**Hand-over after the visit to the district clinics' purchasing group**

They need a portable electric steam autoclave for small clinics and field laboratories, to sterilize instruments, dressings and culture media. Staff move it between rooms, and a local electrician repairs it with ordinary parts. They would take 4,000 a year.

**Use**
- Chamber of at least 16 L, taking packs 200 mm across and 200 mm high, up to 4 kg, lifted out by hand.
- Saturated steam at 115 to 121 °C, held for any time up to 60 minutes, up to six runs a day.
- At temperature within 25 minutes, with 3 L of water and a full load.
- Emptied of water without tipping.

**Limits**
- Shelf space 480 mm wide and 600 mm high, closed.
- 16 kg at most, empty.
- 230 V, CEE 7/7 plug, no more than 10 A.
- Their workshop swaps pressure gauges for calibration: 60 mm, with the G1/4 thread of EN 837-1. The dial must face the user.

**Safety**
- Pressure relieves itself by 0.18 MPa. Every unit passes a water test at 1.5 times its relief pressure.
- It can't be opened once the chamber holds 0.02 MPa.
- Opening and closing take no tools and at most 100 N a hand.
- Carrying and opening grips can be held bare-handed straight after a run.
- It survives running dry, and spilt water stays off the wiring.
- EN 61010-2-040 applies.

**Cost:** works cost of 170 euros or less. They compare us with stove-top sterilizers.

**Our side:** we are a general maker of sheet-metal and pressure goods. In the house or at regular suppliers we have castings, forgings, plastics and rubber moulding, machining, presses, spinning, tube and wire work, laser cutting, welding, springs, glass, electronics assembly, plating and painting.

The designer's answer:

**What the steam and the user ask for**

1. **Pressure.** 115 to 121 °C means about 0.07 to 0.105 MPa. I set relief at 0.16 MPa, calculate with 0.165, and test with water at 0.25.
2. **Lid load.** Steam reaches the gasket's web at radius 151 mm: 0.165 × π × 151² ≈ 12 kN. This load governs the rims. The wall sees only 0.165 × 141 / 2 = 12 MPa.
3. **Carrying.** 14 kg empty, 3 kg of water and 4 kg of load make 21 kg, or 103 N a handle. I use 110 N.
4. **Heat.** Water takes 3 × 4.19 × 100 = 1,260 kJ, and about 13 kg of steel and load 650 kJ. At 2 kW that is 16 minutes before losses. 1 kW would need 32 minutes; 3 kW would draw 13 A. So 2 kW, 8.7 A. Four kilos of culture media, mostly water, take 4 × 3.7 × 100 = 1,480 kJ where steel takes 200, and make it 27 minutes; even the full 10 A would need 23, which leaves 2 for losses.

**An upright pot with its works underneath**

5. **Bore 280 mm, vessel 313 mm high,** about 18.6 L. With a 220 mm bore, 16 L needs 421 mm of depth, and the unit grows to about 640 mm. With 340 mm, the rim and two 56 mm grips reach 490 mm. Both miss the shelf.
6. **Controls, wiring and drain sit in a 0.8 mm skirt below the floor.** Its top is sealed to the vessel, so spills run off outside. The bottom cover is vented.
7. **The floor is dished by 8° round a flat centre,** where the drain sits. A flat 2 mm floor, clamped at its edge, would see 0.75 × 0.165 × 140² / 2² = 606 MPa. The lid is coned for the same reason.

**Holding 12 kN with a twist**

8. **Six lugs on each rim, closed by a 30° turn.** Wing bolts would hold as well, but mean six nuts to undo and tighten at each of six daily runs. A separate locking ring is another large part to form and pay for. Here the lugs are the rims of the vessel and lid themselves, which serves the cost aim.
9. **Lug stress.** Each lug carries 2 kN. The vessel's lugs rise 4° outward, so the lid bears 5.5 mm from the wall: 2,000 × 5.5 / (62 × 2² / 6) ≈ 265 MPa. The lid's lugs have a 9 mm arm but 2.5 mm of sheet: 2,000 × 9 / (90 × 2.5² / 6) ≈ 190 MPa.
10. **Hard rims instead of thick ones.** Annealed 304 yields at about 170 MPa when hot. Making both parts 3 mm thick brings the stress below that, but adds about 3 kg, more than the 2 kg left to the limit, and the price of that steel. I keep the hardness of forming instead: no anneal after the last draw, and 250 HV checked on each lot.
11. **Gasket.** A silicone ring with two lips sits behind the lid's lugs, and steam spreads the lips. A 15° ramp under one end of each vessel lug draws the lid down onto it. A window in the lid's rim keeps the gasket's back open to the air.

**Keeping it shut under steam**

12. **Friction is no lock.** At 0.01 MPa the lid lifts with 720 N. With friction of 0.2 at 0.15 m, 22 N·m turns it, and two hands at 100 N and 0.2 m give 40 N·m.
13. **A float pin and slider do the locking.** A spring holds the slider over the pin, and four 2.2 mm holes beside the pin let the steam out. Only a closed lid draws the slider back 9 mm, by a cam in the body handle. Then steam lifts the pin 5 mm, its seal shuts the holes, and the pin keeps the slider's toe behind a hook. A half-closed lid can't build more than about 0.005 MPa. The pin is aluminium, to rise early.

**Relief, air and water**

14. **Safety valve.** The spring gives 5.3 N on a seat of 6.5 mm mean diameter (33 mm²), so it lifts at 0.16 MPa. The adjuster's collar lands on its lock nut before it can take away the lift, and a sealed wire keeps the setting.
15. **Exhaust valve.** It uses the same spring and disc on a smaller seat, so it also relieves at about 0.22 MPa. A cam lever holds it open. Air is heavier than steam, so a hose draws it from the bottom of the drum; an outlet in the lid alone would leave it there. A sheet guide keeps packs off the hose.
16. **Tap.** A quarter-turn ball tap on the skirt empties the floor. A short silicone hose between drain tube and tap takes up the errors of bends and welds.

**Controls an electrician can replace**

17. **A bellows pressure switch, 0.05 to 0.14 MPa, and an 80-minute motor timer.** An electronic controller would need a probe, board, supply and relay. The switch carries the heater's current itself, which serves cost and repair. Its second contact runs the timer only at pressure with the heater off, so the hold is never short, but somewhat longer than set.
18. **Running dry.** A 160 °C cutout sits in a pocket brazed to the element, with a 185 °C thermal fuse under the floor behind it.

**How the pieces are made at 4,000 a year**

- Vessel: drawn in three stages from 304, then trimmed and pierced; ramps ground.
- Lid: spun over a split mandrel, gaps milled. Its bends need generous radii.
- Skirt and drum: laser-cut flat, rolled and seam welded.
- Tabs and brackets: progressive dies, one thickness inside each bend.
- Cover, stand, slider, hose guide and lever: laser, folded where needed. They don't repay a die.
- Handles: phenolic, pressed with draft and cored walls. Phenolic bears the heat and conducts little.
- Valve parts, bosses and pins: turned, with thread reliefs. Their visible brass is chromed.
- Tap body: forged brass. Tap knob, test button and the exhaust lever's grip: phenolic, like the handles. The grip slips over the lever's end, where a sunk spring pin holds it.
- Gasket and feet: moulded rubber. Flat seals: die-cut silicone.
- Drain tube, sensing tube and bail: bent. Springs: coiled. Control knobs: moulded ABS.
- Bought: heater, cutouts, pressure switch, timer, rocker switch, lamps, gauge, cord, hoses, clips, O-rings and fasteners.

**Order of assembly**

1. Weld tabs, brackets, nuts and earth stud into the skirt; fit overlay, controls, switch, lamps, cord and fuse.
2. Weld boss, drain tube, sensing nipple, tabs, studs and handle brackets to the vessel; fit heater, cutouts and drain hose.
3. Lower the vessel into the skirt, screw it down and seal the gap.
4. Fit the sensing line and tap, wire the base, and close it with cover and feet. Press on the knobs.
5. Weld the gauge boss, float seat and handle tabs to the lid; fit valves, gauge, interlock, handles, gasket and air hose.
6. Put in stand and drum, close the lid, and fit the body handles in line with it.
7. Test with water, both valves held shut, then with steam.

**Check against the brief**

| Target | Verdict |
|---|---|
| 16 L | met, about 18.6 L |
| Packs 200 × 200 mm | met, 214 mm across past the folded bail and 224 mm high |
| 4 kg lifted out by hand | to be tested (see the bail below) |
| 115 to 121 °C | can be set, 0.05 to 0.14 MPa against the 0.07 to 0.105 needed; whether the switch's differential and any air left in the load keep it in the band is to be tested |
| 60 minutes | met, 80 |
| Six runs a day | not shown; heating and holding take up to 6 × (25 + 60) = 510 minutes, and cooling and reloading must be timed |
| Repair with ordinary parts | not shown; the controls are bought types, but the heater with its brazed pocket and the gasket are special, so their spares must be arranged |
| Hot in 25 minutes | to be tested; 16 before losses, but missed with 4 kg of media |
| Emptied without tipping | met, drain in the flat centre |
| 480 × 600 mm | met, 430 × 534 |
| 16 kg | met, about 14 |
| 10 A, CEE 7/7 | met, 8.7 A |
| Gauge, G1/4, facing forward | met; a crush ring lets the dial be lined up |
| Relief by 0.18 MPa | to be tested; set at 0.16 |
| Water test at 1.5 times relief | missed by a greased gasket; lugs to be tested, at about 400 MPa |
| Locked from 0.02 MPa | to be tested; estimate below 0.001 |
| 100 N a hand | to be tested with the new gasket; estimate 50 with the present one |
| Cool grips | to be tested; missed by the bail, which is bare steel |
| Running dry, spills, EN 61010-2-040 | to be tested |
| 170 euros | not costed, so the parts list must be priced before release; formed lugs, thin sheet, mechanical controls and a galvanised cover serve it |

**Trade-offs and changes**

- The rims depend on their hardness. Annealed ones would yield in use, so the lot check must stay. A much higher test pressure, such as 0.6 MPa, would bend lugs, floor and lid.
- The gasket bridges the gaps between the vessel's lugs. Greased, I estimate it holds only to 0.23 MPa, and a blow-out scalds. It must be reinforced all round, since it can sit at any angle, yet still fold in behind the lid's lugs, and pass the water test greased; the lid may then close harder.
- The interlock's cam would jam at a friction of about 0.5. It needs samples.
- The bail is 6 mm wire. Drum and load weigh 57 N, which puts 28.5 × 81 / (π × 6³ / 32) ≈ 110 MPa on its corners and about 140 under the hand, below the 170 of hot 304. Wire of 4 mm would see 370 and 480, take a set and perhaps drop a hot drum. Samples must still show that the bail keeps its shape. It also comes out as hot as the steam, so its middle needs an insulating grip, which isn't in the model yet.
- Staff work tap knob, exhaust lever and test button by hand, and bare metal there would get hot. So knob and button are phenolic, and the lever has a phenolic grip that starts 14 mm from its pivot, beyond the hot cap. The button is lifted by a brim that stands about 9 mm above the adjuster.
- Both valves blow level through cross holes, partly toward the front, where the user stands. Cap and sleeve need a deflector before release.

**Next**

1. Draw the new gasket, the bail's grip and the valves' deflectors, which the model below still lacks; they hold up the release.
2. Test gasket and bail on samples.
3. Ask the buyer whether 4 kg of media may take longer than 25 minutes. The release waits for their answer too.
4. Price the parts list before release, and arrange spares of heater and gasket.

design.py (build123d, millimetres) builds the pieces and their assembly, and ends with product, the parts list, where each made piece names the folder of its shop programs. Part 1 of 3:

FILE: design.py
"""Portable electric steam autoclave: 18 L, 230 V, 2 kW, 0.14 MPa, with a twist-lock lid."""

from math import asin, atan, cos, degrees, hypot, radians, sin, sqrt, tan

from build123d import *


# Stock and standard faces
THIN, SHEET, THICK, HEAVY = 0.8, 1.5, 2, 2.5
M5, M5_CLEAR, SCREW_L, LONG_SCREW, WASHER_T = 5, 5.5, 10, 12, 1
WELD_NUT, NUT_HOLE = (9, 9, 4.2), 7  # DIN 928 M5
G14, G14_PITCH, G14_CORE, G14_CLEAR = 13.16, 1.337, 11.8, 13.5  # ISO 228 G1/4
GAUGE_THREAD, GAUGE_SQUARE, GAUGE_RING = 10, 1, (9.3, 5.4, 4.2)  # EN 837-1 G1/4 B; its ring crushes until the dial faces forward
PORT_THREAD, PORT_DEPTH, PORT_D, PASSAGE = 12, GAUGE_THREAD + GAUGE_RING[2], 20, 5  # G1/4 port
SEAL_T, SQUEEZE = 2, 0.4  # flat silicone seals; under valves and heater a metal shoulder sets the squeeze
SEAL_GAP = SEAL_T - SQUEEZE
WELD_PLAY, EDGE, CORE_DRAFT = 0.2, 0.5, 0.55
BARB_L, BARB_NECK, BARB_RIDGE, BAND_W, BAND_T, BAND_BITE = 15, 12, 0.3, 7, 0.6, 0.2  # hose tails and ear clips

# Vessel
BORE_R, VESSEL_H, FLOOR_Z = 140, 313, 111
WALL, LID_T = 2, 2.5  # both rims stay hard from forming: 250 HV or more (yield 550 MPa), checked on each lot
VESSEL_R, RIM_Z = BORE_R + WALL, FLOOR_Z + VESSEL_H
FLAT_R, DISH, KNUCKLE, FLANGE_BEND = 56, 8, 25, 4  # dished floor
DISH_H = (VESSEL_R - FLAT_R) * tan(radians(DISH))
LUGS, LUG_R, FLANGE_R, VESSEL_LUG = 6, 155, 146.5, 25
FLANGE_RISE = 4  # the lugs rise outward, so that the lid bears at their roots
RAMP_H, RAMP_ANGLE = 1.5, 15  # a ramp under one end of each lug draws the lid down
HEATER_AT, HEATER_PITCH, HEATER_THREAD, HEATER_SHOULDER, HEATER_FLANGE, HEATER_R, HEATER_H = (-25, 0), 44, 16, 19, 25, 90, 30
HEATER_D, HEATER_BEND, HEATER_SHANK, POCKET_X, PROBE_D, PROBE_THREAD, PROBE_SHANK = 10, 15, 15, 28, 6, 10, 8  # the cut-out's probe, M10 x 1
GLANDS = [(0, HEATER_PITCH / 2), (0, -HEATER_PITCH / 2), (POCKET_X, 0)]  # the element's two ends and the probe's pocket
DRAIN_AT, SENSE_AT, DRAIN_SPIGOT, SENSE_SPIGOT = (32, 0), (5, -44), 14, 10
LINK_AT, EARTH_AT, EYE_T, TAG_L, TAG_D = (18, 30), (-6, 44), 0.8, 12, 4
STUD_D, STUD_L, STUD_CLEAR, STUD_FOOT, STUD_NUT, EYE_Z = 4, 12, 4.5, 5.5, 3.7, -0.8  # ISO 13918 PT M4 weld studs

# Skirt, cover and feet
SKIRT_R, SKIRT_Z, SKIRT_H, CURL = 143.5, 18, 149, 4.4
SKIRT_IN = SKIRT_R - THIN
BEAD_Z, BEAD_W, BEAD_DEPTH = 133.5, 10, 3
SEALANT_DEPTH = 6
FOOT_H, FOOT_D, FOOT_ANGLES = SKIRT_Z - SHEET, 25, (90, 210, 330)
FOOT_WEB, SPACER_D = 3, 8  # each foot's screw clamps the cover through a spacer
TAB_W, VESSEL_TAB_W, TAB_LEG, TAB_END, LONG_TAB, SHORT_TAB = 16, 24, 16, 7.5, 20, 14.5
TAB_R = sqrt(SKIRT_IN**2 - (TAB_W / 2) ** 2)
FOOT_R, SEAT_R = TAB_R - LONG_TAB, TAB_R - SHORT_TAB
SEAT_Z, SEAT_ANGLES = 104, (70, 190, 310)  # tabs that carry the vessel
COVER_R, VENTS, VENT_R, VENT = 145.5, 24, 80, (44, 4)  # the skirt stands on the cover
SEAM, CORD_ANGLE, FUSE_ANGLE, BLOCK_ANGLE, REAR_Z, BLOCK_Z = 90, 130, 55, 108, 45, 95
GLAND_D, FUSE_D, BLOCK_WEB, EARTH_ANGLE, EARTH_Z = 16, 12, 5, 155, 65

# Panel
FRONT, PANEL_Z, PANEL_ARC, PANEL_H, PANEL_CORNER, PANEL_T, PANEL_MARGIN = 270, 75, 68, 86, 8, 0.5, 1
PANEL_R = SKIRT_R + PANEL_T
KNOB_ANGLES, LAMP_ANGLES, LAMP_Z, LAMP_D = (FRONT - 20, FRONT + 20), (FRONT - 6, FRONT + 6), 106, 10
SWITCH_HOLE, SHAFT_D, SHAFT_FLAT, SHAFT_HOLE = (22, 30), 6, 1.5, 8  # 22 x 30 rocker cutout; 6 mm D-shafts
SCALES = ((45, 270, 11), (270, 320, 17))  # controller, timer: first tick, clockwise sweep, ticks
TICK_R, TICK = 19.5, (3, 1)  # engraved right through the film, so that the steel shows
KNOB_D, KNOB_BRIM, GRIP_D, KNOB_H, KNOB_WALL, KNOB_RIBS, KNOB_DRAFT, KNOB_GAP, KNOB_HUB = 26, 3.5, 19, 19, 1.8, 18, 4, 1, 8
CLIP_ROOM, CLIP_T, CLIP_L, CLIP_BOW = 0.4, 0.36, 7, 0.2  # a spring clip in a knob's hub grips the shaft
STANDOFF, EAR_PITCH, UNIT_DEPTH = 12, 56, 30  # brackets of controller and timer
CONTROLLER_PORT = (0, -11, -54)
LID_LABEL, SKIRT_LABEL, SKIRT_LABEL_Z, LABEL_T, LABEL_CORNER = (72, 60), (32, 50), 81, 0.2, 2

# Terminals, each at the tip of its blade
BLADE = (4.8, 0.8, 8)
SWITCH_PINS = [(x, y, -28) for y in (-9, 9) for x in (6, -6)]
LAMP_PINS = [(0, y, -30) for y in (-2.5, 2.5)]
TIMER_PINS = [(x, y, -38) for y in (10, -10) for x in (-10, 10)]  # contact, motor
CONTROLLER_PINS = [(x, 19, -38) for x in (13, 0, -13)]
FUSE_PINS = [(0, y, -52) for y in (3, -3)]
CUTOUT_PINS = [(0, y, -22) for y in (5, -5)]
LINK_PINS = [(10, y, -14) for y in (7, -7)]
HEATER_PINS = [(*at, -32) for at in GLANDS[:2]]

# Lid; heights from the vessel's rim
LID_R, LEDGE_Z, KNEE, CROWN_R, CROWN_Z, LID_LUG, GAP_CORNER, LID_TURN, LID_LIFT = 159, 16, (140, 36), 77, 46, 33, 3, 30, 300
LID_PATH = [(LID_R, LEDGE_Z), (144.5, LEDGE_Z), KNEE, (CROWN_R, CROWN_Z), (0, CROWN_Z)]
LID_RADII = [6, 4, 20, 40]
FALL = (CROWN_Z - KNEE[1]) / (KNEE[0] - CROWN_R)  # of the lid's cone
LUG_PLAY, GASKET_Z = 0.1, 1.5  # the gasket holds the lid up to its lugs, where the rim's inside bend centres it
LUG_Z = -WALL - LUG_PLAY - LID_T
FOLD_Z, LUG_IN = LUG_Z + 4, FLANGE_R + 1
WINDOW, WINDOW_ANGLE, WINDOW_Z = (38, 3), 240, 11.5
VALVE_X, GAUGE_Y, BOSS_D, BOSS_FLANGE, BOSS_NECK = 62.5, -106, 28, 1.5, (25, -9)
BOSS_Z = CROWN_Z - (-GAUGE_Y - BOSS_D / 2 - CROWN_R) * FALL + BOSS_FLANGE
GAUGE_D, GAUGE_H, GAUGE_DEPTH, DIAL_Z, GAUGE_SWEEP, GAUGE_TICKS, POINTER_REST = 61, 34, 28, 8, 270, 41, 5

# Handles; heights from the vessel's rim
HANDLE_END, HANDLE_W, HANDLE_CORNER, HANDLE_WALL, HANDLE_DRAFT = 215, 76, 20, 4, 3
GRIP_TOP, GRIP_TIP, GRIP_BOTTOM = -6, -19, -27
BLOCK_X, BLOCK_W, BLOCK_BOTTOM, BLOCK_STEP_W, BLOCK_STEP_Z = 158.5, 66, -40, 68.5, -30
BRACKET_X, BRACKET_Z, BRACKET_W, BRACKET_H, BRACKET_PITCH = 154, -26, 58, 22, 12
HOOD_BASE, HOOD_PLAN = -2.5, [(71.5, 17), (150, 36), (212.5, 36)]
HOOD_R, HOOD_CREST, NOSE, CHIMNEY_X, CHIMNEY_D = 163, (118, 58), [(60, 68.5), (110, 49.5)], 104.5, 16
CEILING, LID_TAB_T, LID_TAB_Z, LID_TAB_ANGLE, INSERT_D, INSERT_L = 50.5, 3, 15, 6, 7, 10
KEEL_W, CROSS_RIBS = 15, [(121, HOOD_BASE), (172.5, LID_TAB_Z), (186, HOOD_BASE)]  # ribs in a lid handle; the first keeps the float's steam from the grip
TRACK_Z, STOP_X, STOP_Y, STEP_Z, STOP_LUG, TIP_PLAY = -12.5, 166, 29, -16.5, (12, 5.5), 1.5
HANDLE_CORES = [(120, 200, 64, STEP_Z), (183, 208, 62, GRIP_TOP)]  # hollows under a body handle

# Interlock
HOME_X, STROKE, OVERRUN, SLIDER_T, SLIDER_PLAY, TOE = 170, 9, 2, 4, 0.3, 6
TRACK_MOUTH = [(176, STOP_Y), (173.5, 41), (154, 41), (157, STOP_Y)]
HOOK, CAM_R = [(177.5, 23.4), (168.5, 22.2), (168.5, STOP_Y)], 175  # the cam rises at 20 degrees all the way home
TRACK = [(HOME_X, -SLIDER_T / 2), (167, -32), (177, -32), (179, 0), *HOOK, TRACK_MOUTH[-1], (157.4, 26.5)]
FLOAT_X, FLOAT_LIFT, FLOAT_SEAT_D, FLOAT_WEB, FLOAT_BORE = 103, 5, 20, 3, 6
FLOAT_FLANGE, FLOAT_DISH, FLOAT_POCKET = (26, 4), (22, 1.5), (7.5, -5)
FLOAT_HEAD, FLOAT_GROOVE = (7, 6.2), (3.5, -FLOAT_WEB - FLOAT_LIFT - SEAL_T, -FLOAT_WEB - FLOAT_LIFT)
FLOAT_PLACE = Pos(FLOAT_X, 0, CROWN_Z - (FLOAT_X - CROWN_R) * FALL) * Rot(0, degrees(atan(FALL)), 0)
BLEED_D, BLEEDS = 2.2, PolarLocations(6, 4, 45).locations  # they pass all the steam until the float pin is up
SLIDER_SPRING = dict(wire=0.6, outer=7.5, active_coils=10, free_length=32, fitted_length=17)
SPRING_X, SPRING_Z, SPRING_FACE = 189, 6, 8
SPRING_END, SPRING_TOP = SPRING_X + SLIDER_SPRING["fitted_length"], SPRING_Z + SPRING_FACE / 2
SLIDER_NOSE, SLIDER_TOP, HEEL_X = FLOAT_X + 7, 52, LID_R + STROKE  # at home the nose stands 3 clear of the float pin
SLIDER_Z = (FLOAT_PLACE * Pos(FLOAT_DISH[0] / 2, 0, FLOAT_FLANGE[1])).position.Z + 0.1
PAD_Z, SLOT_ROOF = SPRING_TOP + SLIDER_PLAY, SLIDER_TOP + 0.8  # the slider runs on the float seat's rim and under a pad near its toe
SLIDER_BELLY = [(SLIDER_NOSE, SLIDER_Z), (132, SLIDER_Z), (156, 28), (156, LEDGE_Z + SLIDER_PLAY), (HEEL_X, LEDGE_Z + SLIDER_PLAY), (HEEL_X, 0), (HOME_X, HOOD_BASE)]
SLIDER_BACK = [(SPRING_X, SPRING_TOP), (174, SPRING_TOP), (170, 42), (135, SLIDER_TOP), (SLIDER_NOSE + (SLIDER_TOP - SLIDER_Z) * FALL, SLIDER_TOP)]
SLOT = [(0, TRACK_Z), (SPRING_END, TRACK_Z), (SPRING_END - 1, 28), (185, 39), (183, PAD_Z), (176.5, PAD_Z), (172.5, 42.5), (137, SLOT_ROOF), (0, SLOT_ROOF)]

# Valves; heights from the underside of the hexagon
VALVE_AF, HEX_H, VALVE_SHANK, VALVE_SHOULDER, VENT_D = 19, 5, 12, 15, 4
SPIGOT, SPIGOT_L, NOZZLE_H, FINE, RELIEF = 14, 5.5, 2, 1, 1.5  # M14 x 1
STEM_D, STEM_HOLE, STEM_END, CAP_HOLE, HEAD_D, HEAD_H, VALVE_LIFT = 5, 5.2, 4, 4.2, 11, 4, 2.5
DISC_D, DISC_T, DISC_SEAT = 9, 3, 2.5  # thicker than the lift, so that it can't leave its recess
VALVE_SPRING = dict(wire=0.7, outer=7, active_coils=8, free_length=19, fitted_length=14)  # 5.3 N
STEM_UP = SPIGOT_L + NOZZLE_H + DISC_T - SQUEEZE - DISC_SEAT
SPRING_UP = STEM_UP + HEAD_H + VALVE_SPRING["fitted_length"]
EXHAUST_BORE, SAFETY_BORE = 5, 6  # they lift at 0.22 and 0.16 MPa
AIR_BARB, AIR_HOSE = 7, (10, 6)
CAP_D, CAP_H, CAP_VENT = 19, 29.5, 16
LEVER_T, LEVER_W, LEVER_GAP, LEVER_HEEL, LEVER_ARM, LEVER_TILT, PIVOT_UP, PIN_D, PIN_HOLE = 1, 6, 5, 7.5, 26, 15.9, 5.6, 2, 2.1  # shut, the arm lies on the cap's edge
LEVER_GRIP = (14, 14, 32)  # diameter, then start and end from the pivot
GRIP_PIN_X, GRIP_PIN = 20, (PIN_D, 1.2, 12)  # a spring pin, sunk in the grip
PIVOT_Z = CAP_H + PIVOT_UP - STEM_UP
COLLAR_Z, SLEEVE_D, SLEEVE_H, SLEEVE_VENT = 10.5, 18, 21.5, 9
SAFETY_HEAD, LIFT_STOP = 12.5, STEM_UP + HEAD_H + VALVE_LIFT  # a shoulder in the sleeve ends the lift
NECK = (12, HEX_H, COLLAR_Z - 2)
ADJUSTER, ADJUSTER_AF, ADJUSTER_L, ADJUSTER_HEAD, THIN_NUT = 12, 14, 15.5, 2.5, 3  # M12 x 1
ADJUSTER_TRAVEL = 2  # then its collar lands on the lock nut, with the whole lift left
ADJUSTER_Z, ADJUSTER_THREAD = COLLAR_Z + LIFT_STOP + ADJUSTER_TRAVEL, SLEEVE_H - LIFT_STOP + THIN_NUT
BUTTON_D, BUTTON_H, BUTTON_TOP, BUTTON_Z, BUTTON_THREAD, BUTTON_PITCH = 22, 7.5, 12, 26, 4, 0.7
BUTTON_RELIEF, SPRING_POCKET = (3.1, BUTTON_Z, BUTTON_Z + RELIEF), (8, COLLAR_Z + SPRING_UP - ADJUSTER_Z)
WIRE_D, WIRE_HOLE, ADJUSTER_EYE, SEAT_EYE, VALVE_TAG = 0.6, 1, (-6.8, 0), (-9.2, 0, HEX_H / 2), (10, 25)  # a sealed wire keeps the setting

# Drain and tap; the tap's sizes from the centre of its ball
TAP_X, TAP_Z, BARREL_D, BARREL_Z, INLET_D, INLET_L, TAP_FLANGE = 158.5, 70, 19, (-13, 22), 17, 12, 22
SPOUT_D, SPOUT_X, SPOUT_L, SPOUT_ANGLE, SPOUT_BORE, SPOUT_DEPTH = 12, 7, 25.5, 55, 7, 27.5
TAP_BORE, TAP_FLOOR, BALL_D, NOSE_THREAD, NOSE_L = 12, -7, 11.92, 12, 6.5
TAP_SEAT, SEAT_CONE, SEAT_RING = (8.9, 4.6, 7.6), 120, (6, 1.5)  # a PTFE seat, pressed on the ball by an O-ring behind it
SEAT_APEX = BALL_D / 2 / sin(radians(SEAT_CONE / 2))
SEAT_MOUTH, SEAT_POCKET = 2 * (SEAT_APEX - TAP_SEAT[1]) * tan(radians(SEAT_CONE / 2)), (SEAT_RING[0] + 2 * SEAT_RING[1], TAP_SEAT[2] + 0.8 * SEAT_RING[1])
TAIL_RELIEF = (G14 - 2, TAP_X - SKIRT_R, TAP_X - SKIRT_R + 2)
TAP_HOLE, TAIL_THREAD = 15, 24
MOUTH_D, MOUTH_Z, JOURNAL_D, JOURNAL_Z = 13, 14.5, 12.8, 15  # the wider mouth takes the O-ring past the slot
BALL_FOOT, COVE_D = -5, 3  # the ball's flat foot and the cove above it
COVE = ((BALL_D + COVE_D) / 2 * cos(radians(45)),) * 2
STEM_RING, RING_Z, STOP_Z, STOP_PIN = (9, 1.5), 11, 17, (2.5, 16)  # body and knob shut the pin in
RING_GROOVE = (9.6, RING_Z - 1, RING_Z + 1)
STOP_SLOT = (MOUTH_D / 2 * cos(radians(45) + asin(STOP_PIN[0] / MOUTH_D)), 3)  # floor and width, for a quarter turn
SPINDLE_TOP, SPINDLE_END, SPINDLE_FLAT, SPINDLE_KEY, SPINDLE_TAP = 32, 10, 4, 6, 22.5
TAP_KNOB_D, TAP_KNOB_Z, TAP_KNOB_H, TAP_KNOB_WAIST, TAP_KNOB_WEB, TAP_FLUTES, INDEX_D = 28, 13, 26, 3, 2, 6, 15
DRAIN_D, DRAIN_WALL, DRAIN_SEAT_D, DRAIN_BOSS_D, DRAIN_BOSS_H, TUBE_SEAT = 10, 1, 10.1, 18, 8, 6
DRAIN_END, DRAIN_HOSE, HOSE_X = 88, (15, 9, 62), 72  # the hose takes up the errors of bend and welds
SENSE_D, SENSE_WALL, SENSE_Z, NIPPLE_D, NIPPLE_L = 6, 0.8, 24, 14, 18
STANDPIPE, STANDPIPE_SEAT = (6, 4, 66), 6.1  # its mouth is above 3 L of water, and under the stand's plate
FLARE_THREAD, FLARE_L, FLARE_BORE, FLARE = 10, 12, 4, 1.5  # M10 x 1, 45 degree flare
FLARE_R = SENSE_D / 2 - SENSE_WALL

# Stand and drum
STAND_Z, STAND_R, STAND_LEG_X, STAND_LEG_W, STAND_FOOT = 178, 108, 116, 30, 20
STAND_H = STAND_Z - FLOOR_Z - (hypot(STAND_LEG_X, STAND_LEG_W / 2) - FLAT_R) * tan(radians(DISH)) - WALL / cos(radians(DISH))
DRUM_R, DRUM_H, DRUM_HOLE, DRUM_ROWS, DRUM_COLUMNS = 128, 225, 6, range(25, 200, 40), range(-60, 220, 20)
GUIDE_ANGLE, GUIDE_ARC, GUIDE_FLANGE, GUIDE_H = 250, 64, 6, 195  # wide enough for the air hose to turn with the lid
AIR_R, AIR_Z = 119, STAND_Z + 12
BAIL_D, BAIL_BEND, BAIL_PATH, RIM_D = 6, 6.7, [(118, 0), (140, 0), (45, 123)], 4  # its bends, close outside the ears, keep the bail from sliding
EAR_R, EAR_ARC, EAR_SPAN, EAR_CORNER, EAR_HOLE = DRUM_R - THIN, 10.8, (-23, 7), 7, BAIL_D + 0.4
RIM_R, BAIL_Z = DRUM_R + RIM_D / 2 + 0.05, STAND_Z + DRUM_H + (RIM_D + BAIL_D) / 2

CUT, UP, DOWN = Mode.SUBTRACT, (Align.CENTER, Align.CENTER, Align.MIN), (Align.CENTER, Align.CENTER, Align.MAX)


def on_wall(angle, z, r=SKIRT_R):
    """A place on an upright shell: its z points outward and its y up."""
    return Rot(0, 0, angle) * Pos(r, 0, z) * Plane.YZ.location


def rod(d, z0, z1, mode=Mode.ADD):
    with Locations((0, 0, (z0 + z1) / 2)):
        Cylinder(d / 2, abs(z1 - z0), mode=mode)


def bore(d, z0, z1):
    rod(d, z0, z1, CUT)


def cross_hole(d, z):
    with Locations(Pos(0, 0, z) * Rot(90, 0, 0)):
        bore(d, -20, 20)


def revolved(*points, mode=Mode.ADD):
    with BuildSketch(Plane.XZ) as section:
        Polygon(*points, align=None)
    revolve(section.sketch, Axis.Z, mode=mode)


def stud(d, root, tip, lead=EDGE):
    """A round step with a chamfered tip."""
    revolved((0, root), (d / 2, root), (d / 2, tip - lead if tip > root else tip + lead), (d / 2 - lead, tip), (0, tip))


def barb(d, root, tip):
    """A hose tail with one ridge."""
    ridge = root + (tip - root) * BARB_NECK / BARB_L
    revolved((0, root), (d / 2, root), (d / 2, ridge), (d / 2 + BARB_RIDGE, ridge), (d / 2 - BARB_RIDGE / 2, tip), (0, tip))


def groove(d, z0, z1):
    revolved((d / 2, z0), (20, z0), (20, z1), (d / 2, z1), mode=CUT)


def hexagon(af, z0, z1):
    with BuildSketch(Plane.XY.offset(z0)) as section:
        RegularPolygon(af / 2, 6, major_radius=False)
    extrude(section.sketch, z1 - z0)


def blades(pins):
    with Locations(*pins):
        Box(*BLADE, align=UP)

def sheet_section(path, t, radii=None):
    """Sheet that lies to the left of a path; without radii, each bend has one thickness inside."""
    lefts = [(b[0] - a[0]) * (c[1] - b[1]) > (b[1] - a[1]) * (c[0] - b[0]) for a, b, c in zip(path, path[1:], path[2:])]
    with BuildSketch() as section:
        with BuildLine():
            FilletPolyline(*path, radius=radii or [2 * t if left else t for left in lefts])
            offset(amount=t, side=Side.LEFT)
        make_face()
    return section.sketch


def strip(path, t, width, plane=Plane.XZ, mode=Mode.ADD):
    return extrude(plane * sheet_section(path, t), width / 2, both=True, mode=mode)


def sector(r0, r1, z0, z1, arc):
    """Part of a ring, centred on +x."""
    with BuildPart() as p:
        with BuildSketch(Plane.XZ.rotated((0, 0, -arc / 2))):
            Polygon((r0, z0), (r1, z0), (r1, z1), (r0, z1), align=None)
        revolve(revolution_arc=arc)
    return p.part


def ring(outer, inner, t):
    with BuildPart() as p:
        rod(outer, 0, t)
        bore(inner, 0, t)
    return p.part


# Vessel and lid

FLOOR_HOLES = [(DRAIN_SPIGOT + WELD_PLAY, DRAIN_AT), (SENSE_SPIGOT + WELD_PLAY, SENSE_AT), *[(HEATER_THREAD + 0.5, (HEATER_AT[0] + x, y)) for x, y in GLANDS]]
LID_HOLES = [*[(G14_CLEAR, Pos(x, 0, CROWN_Z)) for x in (VALVE_X, -VALVE_X)], (BOSS_NECK[0] + WELD_PLAY, Pos(0, GAUGE_Y, BOSS_Z)), (FLOAT_SEAT_D + WELD_PLAY, Rot(0, 0, 180) * FLOAT_PLACE)]

RAMPS = [Rot(0, 0, VESSEL_LUG / 2 + k * 360 / LUGS) * Pos(FLANGE_R, 0, VESSEL_H - WALL + RAMP_H) for k in range(LUGS)]


def vessel_section(edge=LUG_R):
    flange = [(r, VESSEL_H - WALL + (r - LUG_IN) * tan(radians(FLANGE_RISE))) for r in (VESSEL_R, edge)]
    return Plane.XZ * sheet_section([(0, 0), (FLAT_R, 0), (VESSEL_R, DISH_H), *flange], WALL, [60, KNUCKLE, FLANGE_BEND])


def make_vessel():
    with BuildPart() as p:
        revolve(vessel_section())
        with PolarLocations(0, LUGS, 180 / LUGS):
            add(sector(FLANGE_R, LID_R, VESSEL_H - 5, VESSEL_H + 1, 360 / LUGS - VESSEL_LUG), mode=CUT)
        with Locations(*RAMPS):
            Box(20, 20, 5, rotation=(RAMP_ANGLE, 0, 0), align=(Align.MIN, Align.CENTER, Align.MAX), mode=CUT)
        for d, at in FLOOR_HOLES:
            with Locations(at):
                bore(d, 0, WALL)
    return p.part


def make_lid():
    with BuildPart() as gap:
        add(sector(BORE_R, LID_R + 5, -20, FOLD_Z, 360 / LUGS - LID_LUG))
        fillet(gap.edges().group_by(Axis.Z)[-1].filter_by(GeomType.LINE), GAP_CORNER)
    with BuildPart() as p:
        revolve(Plane.XZ * sheet_section([(LUG_IN, LUG_Z), (LID_R, LUG_Z), *LID_PATH], LID_T, [2 * LID_T, *LID_RADII]))
        with PolarLocations(0, LUGS, 180 / LUGS):
            add(gap.part, mode=CUT)
        for d, at in LID_HOLES:
            with Locations(at):
                bore(d, -12, 1)
        with BuildSketch(on_wall(WINDOW_ANGLE, WINDOW_Z, LID_R)):  # keeps the gasket's back open to the air
            SlotOverall(*WINDOW)
        extrude(amount=5, both=True, mode=CUT)
    return p.part


def make_gasket():
    """70 Shore A, sprung in behind the lid's lugs; each lip is drawn into its face, and steam spreads it. Its web and roots carry it across the gaps of the vessel's rim"""
    back, top, lip, root, web, press, tip, droop = LID_R - LID_T, LEDGE_Z - LID_T, 1, 2.8, 5.2, 1, BORE_R + 1, 2
    with BuildPart() as p:
        revolved((back + 0.3, GASKET_Z), (back + 0.3, top - 3.5), (back - 3.5, top), (tip + 2.5, top + press), (tip, top + press), (tip, top + press - lip),
                 (back - web, top - root), (back - web, GASKET_Z + root), (tip, lip - droop), (tip, -droop), (FLANGE_R - 1, -1.2), (back - 5, GASKET_Z))
    return p.part


def make_gauge_boss():
    """Its flange stands on the lid while it is welded."""
    with BuildPart() as p:
        stud(BOSS_D, -BOSS_FLANGE, 0)
        rod(*BOSS_NECK, -BOSS_FLANGE)
        stud(PORT_D, BOSS_NECK[1], -PORT_DEPTH - 3)
        bore(G14, -PORT_THREAD, 0)
        bore(G14_CORE, -PORT_DEPTH, 0)
        bore(PASSAGE, -PORT_DEPTH - 3, 0)
    return p.part


def make_lid_label():
    with BuildPart() as p:
        with BuildSketch():
            RectangleRounded(*LID_LABEL, LABEL_CORNER)
        extrude(amount=LABEL_T)
    return p.part


# Handles and interlock

INSERTS = [Rot(0, 0, a) * Pos(LID_R + SHORT_TAB, 0) for a in (-LID_TAB_ANGLE, LID_TAB_ANGLE)]


def make_handle_bracket():
    web, foot, crown = 16, BRACKET_W / 2, BRACKET_X - HEAVY
    lean = asin((web + foot) / 2 / VESSEL_R)
    half = [*[((VESSEL_R - y * sin(lean)) / cos(lean), y) for y in (foot, web)], (crown, web)]
    with BuildPart() as p:
        strip([*half, *[(x, -y) for x, y in half[::-1]]], HEAVY, BRACKET_H, Plane.XY)
        with Locations(Plane.YZ), GridLocations(BRACKET_PITCH, 0, 2, 1):
            bore(NUT_HOLE, crown, BRACKET_X)
    return p.part


def cam_track():
    """Its inner wall is the interlock's cam, its outer wall has the hook, and the step in its floor stops the lid."""
    with BuildPart() as p:
        with BuildSketch(Plane.XY.offset(TRACK_Z)):
            with BuildLine():
                Polyline(*TRACK)
                RadiusArc(TRACK[-1], TRACK[0], CAM_R)
            make_face()
        extrude(amount=-TRACK_Z, taper=-HANDLE_DRAFT)
        with BuildSketch(Plane.XY.offset(STEP_Z)):
            Polygon(*TRACK_MOUTH, align=None)
        extrude(amount=-STEP_Z, taper=-HANDLE_DRAFT)
    return p.part


def bracket_pocket():
    """Room for the bracket and its screws; the bracket bears on its floor"""
    with BuildPart() as p:
        with BuildSketch(on_wall(0, BRACKET_Z - BRACKET_H / 2, BRACKET_X)):
            Rectangle(BRACKET_W + 1.5, 2 * BRACKET_H, align=(Align.CENTER, Align.MIN))
        extrude(amount=-50, taper=-1)
        with Locations(on_wall(0, BRACKET_Z, BRACKET_X)), GridLocations(BRACKET_PITCH, 0, 2, 1):
            rod(M5_CLEAR, 0, SCREW_L)
    return p.part


def make_body_handle():
    length = 2 * (HANDLE_END - BORE_R)
    with BuildPart() as p:
        with BuildSketch(Pos(BORE_R, 0, GRIP_TOP)):
            RectangleRounded(length, HANDLE_W, HANDLE_CORNER)
        extrude(amount=GRIP_BOTTOM - GRIP_TOP, taper=1.5)
        with BuildSketch(Plane.XZ):  # finger scoop
            with BuildLine():
                scoop = RadiusArc((179, GRIP_BOTTOM - 1), (195, GRIP_TIP - 1.5), 30)
                Polyline(scoop @ 1, (HANDLE_END + 1, GRIP_TIP), (HANDLE_END + 1, GRIP_BOTTOM - 1), scoop @ 0)
            make_face()
        extrude(amount=HANDLE_W, both=True, mode=CUT)
        for start, end, width, roof in HANDLE_CORES:
            with BuildSketch(Pos((start + end) / 2, 0, roof - HANDLE_WALL)):
                RectangleRounded(end - start, width, 12)
            extrude(amount=-20, taper=-1.5, mode=CUT)
        for length, width, bottom in ((50, BLOCK_W, BLOCK_BOTTOM), (48, BLOCK_STEP_W, BLOCK_STEP_Z)):
            with BuildSketch(Pos(BLOCK_X - 25, 0, bottom)):
                RectangleRounded(length, width, 1)
            extrude(amount=TRACK_Z - bottom, taper=-1)
        revolved((0, GRIP_TOP), (VESSEL_R + 0.3, GRIP_TOP), (VESSEL_R + 0.8, BLOCK_BOTTOM), (0, BLOCK_BOTTOM), mode=CUT)
        add([cam_track(), bracket_pocket()], mode=CUT)
    return p.part


def lid_room():
    """The lid, with half a millimetre of air and a drafted rim."""
    path = [(LID_R + 2, -20), *[(r + EDGE * (r > 0), z + EDGE) for r, z in LID_PATH]]
    with BuildPart() as p:
        with BuildSketch(Plane.XZ.rotated((0, 0, 180))):
            with BuildLine():
                FilletPolyline(*path, radius=LID_RADII)
                Polyline(path[-1], (0, -20), path[0])
            make_face()
        revolve()
    return p.part


def hood(wall=0):
    """The domed body of a lid handle, or the room inside its wall."""
    with BuildPart() as dome:
        with Locations((HOOD_CREST[0], 0, HOOD_CREST[1] - HOOD_R)):
            Sphere(HOOD_R - wall, rotation=(90, 0, 0))
        with BuildSketch(Plane.XZ):
            Polygon((NOSE[0][0], 0), (NOSE[1][0], 0), *NOSE[::-1], align=None)
        extrude(amount=HANDLE_W / 2, both=True)
    with BuildPart() as p:
        with BuildSketch(Plane.XY.offset(HOOD_BASE)) as plan:
            Polygon(*[(x, -y) for x, y in HOOD_PLAN], *HOOD_PLAN[::-1], align=None)
            for (x, _), radius in zip(HOOD_PLAN, (14, 150, HANDLE_CORNER)):
                fillet(plan.vertices().filter_by_position(Axis.X, x, x), radius)
            offset(amount=-wall)
        extrude(amount=70, taper=HANDLE_DRAFT)
        add(dome.part, mode=Mode.INTERSECT)
    return p.part


def slider_room():
    """The slider's slot, the spring's pocket and the float's chamber"""
    with BuildPart() as p:
        with BuildSketch(Plane.XZ):
            Polygon(*SLOT, align=None)
        extrude(amount=KEEL_W, both=True)
        with BuildSketch(Pos(FLOAT_X, 0, SLOT_ROOF)):
            Rectangle(150, SLIDER_T + 2 * SLIDER_PLAY, align=(Align.MIN, Align.CENTER))
        extrude(amount=-70, taper=-CORE_DRAFT, mode=Mode.INTERSECT)
        with BuildSketch(Pos(SPRING_END, 0, PAD_Z)):
            Rectangle(SPRING_END - SPRING_X + STROKE, SPRING_FACE + EDGE, align=(Align.MAX, Align.CENTER))
        extrude(amount=-20, taper=-CORE_DRAFT)
        with BuildSketch(Pos(FLOAT_X, 0, SLOT_ROOF)):
            Circle(FLOAT_FLANGE[0] / 2 + 1)
        extrude(amount=-15, taper=-HANDLE_DRAFT)
    return p.part


def make_lid_handle():
    with BuildPart() as post:  # its foot is the lid's stop lug
        with BuildSketch(Pos(STOP_X, STOP_Y + STOP_LUG[1] / 2, STEP_Z + TIP_PLAY)):
            Rectangle(*STOP_LUG)
        extrude(amount=70, taper=-HANDLE_DRAFT)
    with BuildPart() as room:
        add(hood(HANDLE_WALL))
        split(bisect_by=Plane.XY.offset(CEILING), keep=Keep.BOTTOM)
        add(post.part, mode=CUT)
        with BuildSketch(Plane.XY.offset(LID_TAB_Z)):
            with Locations(*INSERTS):
                Circle(INSERT_D - 0.5)
        extrude(amount=40, taper=-1, mode=CUT)
        for x, z, size in ((0, HOOD_BASE, (2 * HANDLE_END, KEEL_W)), *[(*rib, (HANDLE_WALL, HANDLE_W)) for rib in CROSS_RIBS]):
            with BuildSketch(Pos(x, 0, z)):
                Rectangle(*size)
            extrude(amount=70, taper=-CORE_DRAFT, mode=CUT)
    with BuildPart() as p:
        add(hood())
        fillet(p.edges().filter_by(lambda e: NOSE[0][0] + 20 < e.center().X < NOSE[1][0] and abs(e.center().Y) < 1), 25)
        fillet(p.edges().filter_by(lambda e: e.bounding_box().min.Z > 0 and not (85 < e.center().X < 110 and abs(e.center().Y) < 1)), 3)
        add(room.part, mode=CUT)
        add([lid_room(), slider_room()], mode=CUT)
        with BuildSketch(Pos(CHIMNEY_X, 0, SLOT_ROOF)):  # lets the float's steam out upward, and shows its pin
            Circle(CHIMNEY_D / 2)
        extrude(amount=15, taper=-HANDLE_DRAFT, mode=CUT)
        add(split(post.part, Plane.XY.offset(HOOD_BASE), Keep.BOTTOM, Mode.PRIVATE))
        with Locations(*INSERTS):
            bore(INSERT_D, LID_TAB_Z, LID_TAB_Z + INSERT_L + 1)
    return p.part


def make_slider():
    """A plate on edge. Its nose covers the float pin until the cam has drawn it out, with the lugs fully engaged; the risen pin then keeps its toe behind the hook."""
    toe = [(HOME_X, TRACK_Z + TIP_PLAY), (HOME_X + TOE, TRACK_Z + TIP_PLAY), (HOME_X + TOE, GRIP_TOP + 2)]
    with BuildPart() as p:
        with BuildSketch(Plane.XZ):
            Polygon(*SLIDER_BELLY, *toe, (SPRING_X, SPRING_TOP - SPRING_FACE), *SLIDER_BACK, align=None)
            with Locations((SPRING_X, SPRING_Z)):  # tongue for the spring, and the outer stop
                RectangleRounded(2 * (SPRING_END - SPRING_X - OVERRUN), SLIDER_T, 1)
        extrude(amount=SLIDER_T / 2, both=True)
    return p.part


def make_float_seat():
    """Its flange lies on the lid's cone, and the flange's rim carries the slider."""
    foot, top = FLOAT_POCKET[1] - FLOAT_WEB, FLOAT_FLANGE[1]
    with BuildPart() as p:
        stud(FLOAT_FLANGE[0], 0, top)
        rod(FLOAT_SEAT_D, foot, 0)
        for d, z in (FLOAT_DISH, FLOAT_POCKET, (FLOAT_BORE, foot)):
            bore(d, z, top)
        with Locations(*BLEEDS):
            bore(BLEED_D, foot, top)
    return p.part


def make_float_pin():
    with BuildPart() as p:
        stud(FLOAT_HEAD[0], 0, FLOAT_HEAD[1], 0.2)
        stud(FLOAT_BORE - 0.5, 0, FLOAT_GROOVE[1] - 1.5)
        groove(*FLOAT_GROOVE)
    return p.part


def make_float_seal():
    return ring(FLOAT_SEAT_D - 2, 0.8 * FLOAT_GROOVE[0], SEAL_T)


def coil(wire, outer, fitted_length, **_):
    return ring(outer, outer - 2 * wire, fitted_length)


def make_slider_spring():
    return coil(**SLIDER_SPRING)


# Exhaust and safety valves

SEAT_PLACE, CRIMP_PLACE, TAG_PLACE = Rot(0, 0, 30), on_wall(215, 23, 15), Pos(-7.5, -14, 31) * Rot(0, -8, 0) * on_wall(200, 0, 0)


def valve_seat(shoulder, passage):
    """G1/4 shank, hexagon, spigot and the nozzle that the disc shuts."""
    stud(G14, 0, -VALVE_SHANK, 1)
    rod(VALVE_SHOULDER, -SEAL_GAP, 0)
    hexagon(VALVE_AF, 0, HEX_H)
    stud(SPIGOT, shoulder, shoulder + SPIGOT_L)
    groove(SPIGOT - RELIEF, shoulder, shoulder + RELIEF)
    rod(passage + 1, shoulder, shoulder + SPIGOT_L + NOZZLE_H)
    bore(passage, -VALVE_SHANK - BARB_L, shoulder + SPIGOT_L + NOZZLE_H)


def make_exhaust_seat():
    with BuildPart() as p:
        barb(AIR_BARB, -VALVE_SHANK, -VALVE_SHANK - BARB_L)
        valve_seat(HEX_H, EXHAUST_BORE)
    return p.part


def make_safety_seat():
    with BuildPart() as p:
        rod(SLEEVE_D, HEX_H, COLLAR_Z)
        groove(*NECK)
        valve_seat(COLLAR_Z, SAFETY_BORE)
        with Locations(SEAT_EYE):
            cross_hole(WIRE_HOLE, 0)
    return p.part


def make_exhaust_cap():
    with BuildPart() as p:
        stud(CAP_D, 0, CAP_H)
        bore(SPIGOT, 0, SPIGOT_L + RELIEF)
        bore(SPIGOT - FINE, 0, SPRING_UP)
        bore(CAP_HOLE, 0, CAP_H)
        cross_hole(VENT_D, CAP_VENT)
    return p.part


def make_safety_sleeve():
    with BuildPart() as p:
        rod(SLEEVE_D - 1.5, 0, 4)
        stud(SLEEVE_D, 4, SLEEVE_H)
        bore(SPIGOT, 0, SPIGOT_L + RELIEF)
        bore(SPIGOT - FINE, 0, LIFT_STOP)
        bore(ADJUSTER, 0, SLEEVE_H)
        cross_hole(SAFETY_BORE, SLEEVE_VENT)
    return p.part


def stem_head(d):
    rod(d, 0, HEAD_H)
    bore(DISC_D, 0, DISC_SEAT)


def make_exhaust_stem():
    with BuildPart() as p:
        stem_head(HEAD_D)
        rod(STEM_D, HEAD_H, SPRING_UP - STEM_UP - VALVE_LIFT)  # guides the spring and ends the lift
        stud(STEM_END, HEAD_H, PIVOT_Z + 3)
        cross_hole(PIN_HOLE, PIVOT_Z)
    return p.part


def make_safety_stem():
    with BuildPart() as p:
        stem_head(SAFETY_HEAD)
        rod(STEM_D, HEAD_H, BUTTON_Z)
        stud(BUTTON_THREAD, BUTTON_Z, BUTTON_Z + BUTTON_H)
        groove(*BUTTON_RELIEF)
    return p.part


def make_adjuster():
    with BuildPart() as p:
        stud(ADJUSTER, ADJUSTER_L, 0)
        rod(ADJUSTER + EDGE, ADJUSTER_THREAD, ADJUSTER_L)
        hexagon(ADJUSTER_AF, ADJUSTER_L - ADJUSTER_HEAD, ADJUSTER_L)
        bore(*SPRING_POCKET, 0)
        bore(STEM_HOLE, 0, ADJUSTER_L)
        with Locations(ADJUSTER_EYE):
            bore(WIRE_HOLE, 0, ADJUSTER_L)
    return p.part


def make_valve_tag():
    with BuildPart() as p:
        with BuildSketch():
            with Locations((0, 3 - VALVE_TAG[1] / 2)):
                RectangleRounded(*VALVE_TAG, LABEL_CORNER)
            Circle(1, mode=CUT)
        extrude(amount=THIN)
    return p.part


def make_lift_button():
    """Fingers lift its brim from below; its top is closed over the stem's hot tip."""
    r = BUTTON_D / 2
    with BuildPart() as p:
        revolved((0, 0), (5.5, 0), (6, BUTTON_H - EDGE), (r - EDGE, BUTTON_H), (r, BUTTON_H + 1), (r - EDGE, BUTTON_TOP), (0, BUTTON_TOP))
        bore(BUTTON_THREAD, 0, BUTTON_H + EDGE)
    return p.part

def make_lever():
    side = LEVER_GAP / 2 + LEVER_T
    with BuildPart() as p:
        strip([(-LEVER_HEEL, -side), (LEVER_ARM, -side), (LEVER_ARM, side), (-LEVER_HEEL, side)], LEVER_T, LEVER_W, Plane.XY)
        fillet(p.edges().filter_by(Axis.Y).group_by(Axis.X)[0], 1.5)  # the cam; its flat end holds the valve open
        cross_hole(PIN_HOLE, 0)
        with Locations((GRIP_PIN_X, 0)):
            cross_hole(PIN_HOLE, 0)
    return p.part


def make_lever_grip():
    """Its drafted pocket slips over the lever's end, beyond the hot cap"""
    with BuildPart() as p:
        with Locations(Rot(0, 90, 0)):
            rod(*LEVER_GRIP)
        fillet(p.edges().filter_by(GeomType.CIRCLE), 3)
        with BuildSketch(Plane.YZ.offset(LEVER_GRIP[1])):
            Rectangle(LEVER_GAP + 2 * LEVER_T + 0.25, LEVER_W + 0.25)
        extrude(amount=LEVER_ARM - LEVER_GRIP[1], taper=CORE_DRAFT, mode=CUT)
        with Locations((GRIP_PIN_X, 0)):
            cross_hole(PIN_D, 0)
    return p.part


def make_valve_disc():
    with BuildPart() as p:
        rod(DISC_D + 0.5, 0, DISC_T)
    return p.part


def make_valve_spring():
    return coil(**VALVE_SPRING)


def make_valve_seal():
    return ring(VALVE_AF, VALVE_SHOULDER, SEAL_T)


def make_heater_seal():
    return ring(HEATER_FLANGE, HEATER_SHOULDER, SEAL_T)

# Base

PANEL_HOLES = [*[(SHAFT_HOLE, a, PANEL_Z) for a in KNOB_ANGLES], *[(LAMP_D, a, LAMP_Z) for a in LAMP_ANGLES]]
SKIRT_HOLES = [*PANEL_HOLES, (TAP_HOLE, 0, TAP_Z), (GLAND_D + 0.3, CORD_ANGLE, REAR_Z), (FUSE_D + 0.3, FUSE_ANGLE, REAR_Z)]


def pierce_wall(holes, base, margin=0):
    for d, angle, z in holes:
        with Locations(on_wall(angle, z - base)):
            bore(d + margin, -3, 3)
    with Locations(on_wall(FRONT, PANEL_Z - base)):
        Box(*[side + margin for side in SWITCH_HOLE], 6, mode=CUT)


def make_skirt():
    bead, low, high = BEAD_Z - SKIRT_Z, CURL / 2, SKIRT_H - CURL / 2
    with BuildPart() as p:
        with BuildSketch(Plane.YZ):
            for z, open_side in ((low, Align.MIN), (high, Align.MAX)):  # edges curled by three quarters of a turn
                with Locations((SKIRT_IN + CURL / 2, z)):
                    Circle(CURL / 2)
                    Circle(CURL / 2 - THIN, mode=CUT)
                    Rectangle(CURL, CURL, align=(Align.MAX, open_side), mode=CUT)
            add(sheet_section([(SKIRT_R, low), (SKIRT_R, bead - BEAD_W / 2), (SKIRT_R - BEAD_DEPTH, bead), (SKIRT_R, bead + BEAD_W / 2), (SKIRT_R, high)], THIN, 4))
        revolve()
        pierce_wall(SKIRT_HOLES, SKIRT_Z)
    return p.part


def make_skirt_seal():
    """Sealant between the skirt's top curl and the vessel: it sheds spilt water outward, away from the wiring"""
    crest = SKIRT_IN + CURL / 2
    with BuildPart() as p:
        with BuildSketch(Plane.XZ):
            Polygon((VESSEL_R, EDGE), (VESSEL_R, -SEALANT_DEPTH), (SKIRT_IN, -SEALANT_DEPTH), (SKIRT_IN, -CURL / 2), (crest, -EDGE), align=None)
            with Locations((crest, -CURL / 2)):
                Circle(CURL / 2, mode=CUT)
        revolve()
    return p.part


def make_tab(hole=NUT_HOLE, t=THICK, reach=SHORT_TAB):
    with BuildPart() as p:
        strip([(reach + TAB_END, 0), (0, 0), (0, -TAB_LEG)], t, TAB_W)
        with Locations((reach, 0)):
            bore(hole, -t, 0)
    return p.part


def make_lid_tab():
    return make_tab(M5_CLEAR, LID_TAB_T)


def make_foot_tab():
    return make_tab(reach=LONG_TAB)


def make_vessel_tab():
    web = SEAT_R - SHORT_TAB
    on_floor = [(r, FLOOR_Z - SEAT_Z + (r - FLAT_R) * tan(radians(DISH))) for r in (web, web - SHORT_TAB - TAB_END)]
    with BuildPart() as p:
        strip([(SEAT_R + TAB_END, HEAVY), (web, HEAVY), *on_floor], HEAVY, VESSEL_TAB_W)
        with Locations((SEAT_R, 0)):
            bore(NUT_HOLE, 0, HEAVY)
    return p.part


def make_control_bracket():
    web = EAR_PITCH / 2 + 10
    with BuildPart() as p:
        strip([(web + 13, STANDOFF), (web, STANDOFF), (web, THICK), (-web, THICK), (-web, STANDOFF), (-web - 13, STANDOFF)], THICK, TAB_W, Plane.YZ)
        bore(SHAFT_HOLE, 0, THICK)
        with GridLocations(0, EAR_PITCH, 1, 2):
            bore(NUT_HOLE, 0, THICK)
    return p.part


def make_cover():
    with BuildPart() as p:
        with BuildSketch():
            Circle(COVER_R)
            with PolarLocations(VENT_R, VENTS):
                SlotOverall(*VENT, mode=CUT)
            with PolarLocations(FOOT_R, len(FOOT_ANGLES), FOOT_ANGLES[0]):
                Circle(M5 / 2 + 0.5, mode=CUT)
            with PolarLocations(FOOT_R, 1, EARTH_ANGLE):
                Circle(STUD_CLEAR / 2, mode=CUT)
        extrude(amount=SHEET)
    return p.part


def make_foot():
    with BuildPart() as p:
        revolved((SPACER_D / 2 - 0.2, 0), (SPACER_D / 2 - 0.2, -FOOT_WEB), (6, -FOOT_WEB), (6.5, -FOOT_H), (FOOT_D / 2 - 1.5, -FOOT_H), (FOOT_D / 2, 0))
        fillet(p.edges().group_by(Axis.Z)[0].sort_by(SortBy.LENGTH)[-1], 2)
    return p.part


def sticker(arc, height, t, corner):
    """Film on the skirt, centred on +x."""
    with BuildPart() as p:
        add(sector(SKIRT_R, SKIRT_R + t, -height / 2, height / 2, arc))
        fillet(p.edges().group_by(SortBy.LENGTH)[0], corner)
    return p.part


def make_overlay():
    with BuildPart() as p:
        add(sticker(PANEL_ARC, PANEL_H, PANEL_T, PANEL_CORNER), rotation=(0, 0, FRONT))
        pierce_wall(PANEL_HOLES, PANEL_Z, PANEL_MARGIN)
        with Locations(*[on_wall(FRONT + degrees(x / SKIRT_R), y, PANEL_R) * Rot(0, 0, turn) for x, y, turn in ticks()]):
            Box(*TICK, 3 * PANEL_T, mode=CUT)
    return p.part


def ticks():
    """The middle and direction of each tick, on the flat overlay."""
    for angle, (first, sweep, count) in zip(KNOB_ANGLES, SCALES):
        for turn in (first - k * sweep / (count - 1) for k in range(count)):
            yield radians(angle - FRONT) * SKIRT_R + TICK_R * cos(radians(turn)), TICK_R * sin(radians(turn)), turn


def make_skirt_label():
    return sticker(*SKIRT_LABEL, LABEL_T, LABEL_CORNER)


def d_section(d, flat):
    with BuildSketch() as section:
        Circle(d / 2)
        split(bisect_by=Plane.YZ.offset(flat), keep=Keep.BOTTOM)
    return section.sketch


def make_knob():
    roof, top_r = KNOB_H - KNOB_WALL, GRIP_D / 2 - (KNOB_H - KNOB_BRIM) * tan(radians(KNOB_DRAFT))
    with BuildPart() as p:
        revolved((0, KNOB_BRIM), (GRIP_D / 2, KNOB_BRIM), (top_r, KNOB_H), (0, KNOB_H))
        chamfer(p.edges().sort_by(Axis.Z)[-1], 0.8)
        with PolarLocations(GRIP_D / 2 + 0.4, KNOB_RIBS, 180 / KNOB_RIBS), Locations(Pos(0, 0, KNOB_BRIM) * Rot(0, -KNOB_DRAFT, 0)):
            bore(1.8, -1, KNOB_H)
        revolved((0, 0), (KNOB_D / 2, 0), (KNOB_D / 2 - 0.1, 2), (GRIP_D / 2 + 0.5, KNOB_BRIM), (0, KNOB_BRIM))
        with Locations((KNOB_D / 2, 0, 1.8)):  # pointer notch
            Box(5, 1, 3, align=UP, mode=CUT)
        revolved((0, 0), (KNOB_D / 2 - 2, 0), (GRIP_D / 2 - KNOB_WALL, 1.6), (top_r - 1.6, roof), (0, roof), mode=CUT)
        extrude(Pos(0, 0, roof - KNOB_HUB) * d_section(SHAFT_D + 3, SHAFT_FLAT + 1.5), KNOB_HUB, taper=-CORE_DRAFT)
        fillet(p.edges().filter_by_position(Axis.Z, roof - 0.01, roof + 0.01), EDGE)
        extrude(Pos(0, 0, roof - KNOB_HUB) * d_section(SHAFT_D + 2 * CLIP_ROOM, SHAFT_FLAT + CLIP_ROOM), KNOB_HUB, taper=CORE_DRAFT, mode=CUT)
    return p.part


# Drain, tap and sensing line


def tube(path, d, wall=0, bend=None):
    with BuildPart() as p:
        with BuildLine() as line:
            FilletPolyline(*path, radius=bend or 2 * d)
        with BuildSketch(Plane(path[0], z_dir=Vector(path[1]) - Vector(path[0]))):
            Circle(d / 2)
            if wall:
                Circle(d / 2 - wall, mode=CUT)
        sweep(path=line.wire())
    return p.part


CONTROLS = [on_wall(a, PANEL_Z, TAB_R - STANDOFF) for a in KNOB_ANGLES]
SENSE_END = (CONTROLS[0] * Pos(CONTROLLER_PORT)).position
SENSE_PATH = [(*SENSE_AT, FLOOR_Z - NIPPLE_L), (*SENSE_AT, SENSE_Z), (SENSE_END.X, SENSE_END.Y, SENSE_Z), tuple(SENSE_END)]
DRAIN_PATH = [(*DRAIN_AT, FLOOR_Z - DRAIN_BOSS_H + TUBE_SEAT), (*DRAIN_AT, TAP_Z), (DRAIN_END, 0, TAP_Z)]
SPOUT = Pos(SPOUT_X, 0, 0) * Rot(0, 90 + SPOUT_ANGLE, 0)
INLET, PIN_PLACE = Rot(0, -90, 0), on_wall(135, STOP_Z, 0.2 - JOURNAL_D / 2)


def make_drain_boss():
    with BuildPart() as p:
        rod(DRAIN_SPIGOT, 0, WALL)
        stud(DRAIN_BOSS_D, 0, -DRAIN_BOSS_H, 2)
        bore(DRAIN_SEAT_D, -DRAIN_BOSS_H, TUBE_SEAT - DRAIN_BOSS_H)
        bore(DRAIN_D - 2 * DRAIN_WALL, -DRAIN_BOSS_H, WALL)
    return p.part


def make_drain_tube():
    return tube(DRAIN_PATH, DRAIN_D, DRAIN_WALL)


def tap_solid():
    with BuildPart() as p:
        revolved((0, BARREL_Z[0] - 1.5), (BARREL_D / 2, BARREL_Z[0]), (BARREL_D / 2, BARREL_Z[1]), (0, BARREL_Z[1]))
        fillet(p.edges().filter_by(GeomType.CIRCLE).sort_by(Axis.Z)[0], 2)
        with Locations(INLET):
            rod(INLET_D, 0, INLET_L)
        with Locations(SPOUT):
            rod(SPOUT_D, -8, SPOUT_L)
    return p.part


def make_tap_body():
    with BuildPart() as p:
        add(tap_solid())
        with Locations(SPOUT):
            bore(SPOUT_BORE, SPOUT_L - SPOUT_DEPTH, SPOUT_L)
        bore(TAP_BORE, TAP_FLOOR, BARREL_Z[1])
        revolved((0, MOUTH_Z - MOUTH_D / 2 * tan(radians(60))), (MOUTH_D / 2, MOUTH_Z), (MOUTH_D / 2, BARREL_Z[1]), (0, BARREL_Z[1]), mode=CUT)
        with Locations(INLET):
            bore(NOSE_THREAD - FINE, 0, INLET_L)
            bore(NOSE_THREAD, INLET_L - NOSE_L - RELIEF, INLET_L)
        with Locations(Pos(-STOP_SLOT[0], 0, STOP_Z) * INLET):
            Box(STOP_SLOT[1], BARREL_D, BARREL_D, align=UP, mode=CUT)
    return p.part


def make_tap_tail():
    nose, wall = INLET_L - NOSE_L, TAP_X - SKIRT_R
    with BuildPart() as p:
        stud(NOSE_THREAD, INLET_L, nose)
        groove(NOSE_THREAD - RELIEF, INLET_L - RELIEF, INLET_L)
        stud(TAP_FLANGE, wall, INLET_L, 1)
        stud(G14, wall, TAIL_THREAD, 1)
        groove(*TAIL_RELIEF)
        barb(DRAIN_D, TAIL_THREAD, TAIL_THREAD + BARB_L)
        bore(*SEAT_POCKET, nose)
        bore(PASSAGE, nose, TAIL_THREAD + BARB_L)
    return p.part


def make_tap_seat():
    with BuildPart() as p:
        rod(*TAP_SEAT)
        revolved((0, TAP_SEAT[1]), (SEAT_MOUTH / 2, TAP_SEAT[1]), (0, SEAT_APEX), mode=CUT)
        bore(PASSAGE, *TAP_SEAT[1:])
    return p.part


def make_tap_spindle():
    with BuildPart() as p:
        Sphere(BALL_D / 2)
        split(bisect_by=Plane.XY.offset(BALL_FOOT))
        with BuildSketch(Plane.XZ):  # neck and journal
            Polygon((0, 0), COVE, (BALL_D / 2, COVE[1]), (BALL_D / 2, BARREL_Z[1]), (0, BARREL_Z[1]), align=None)
            with Locations((COVE[0] + 2, COVE[1])):
                SlotCenterToCenter(4, COVE_D, mode=CUT)
        revolve()
        rod(JOURNAL_D, JOURNAL_Z, BARREL_Z[1])
        stud(SPINDLE_END, BARREL_Z[1], SPINDLE_TOP)
        groove(*RING_GROOVE)
        with Locations((SPINDLE_FLAT + 2, 0, SPINDLE_TOP)):
            Box(4, SPINDLE_END, SPINDLE_KEY + 1, align=DOWN, mode=CUT)
        bore(M5, SPINDLE_TAP, SPINDLE_TOP)
        bore(4.2, SPINDLE_TAP - RELIEF, SPINDLE_TOP)
        cross_hole(PASSAGE, 0)
        with Locations(PIN_PLACE):
            bore(*STOP_PIN, -1)
    return p.part
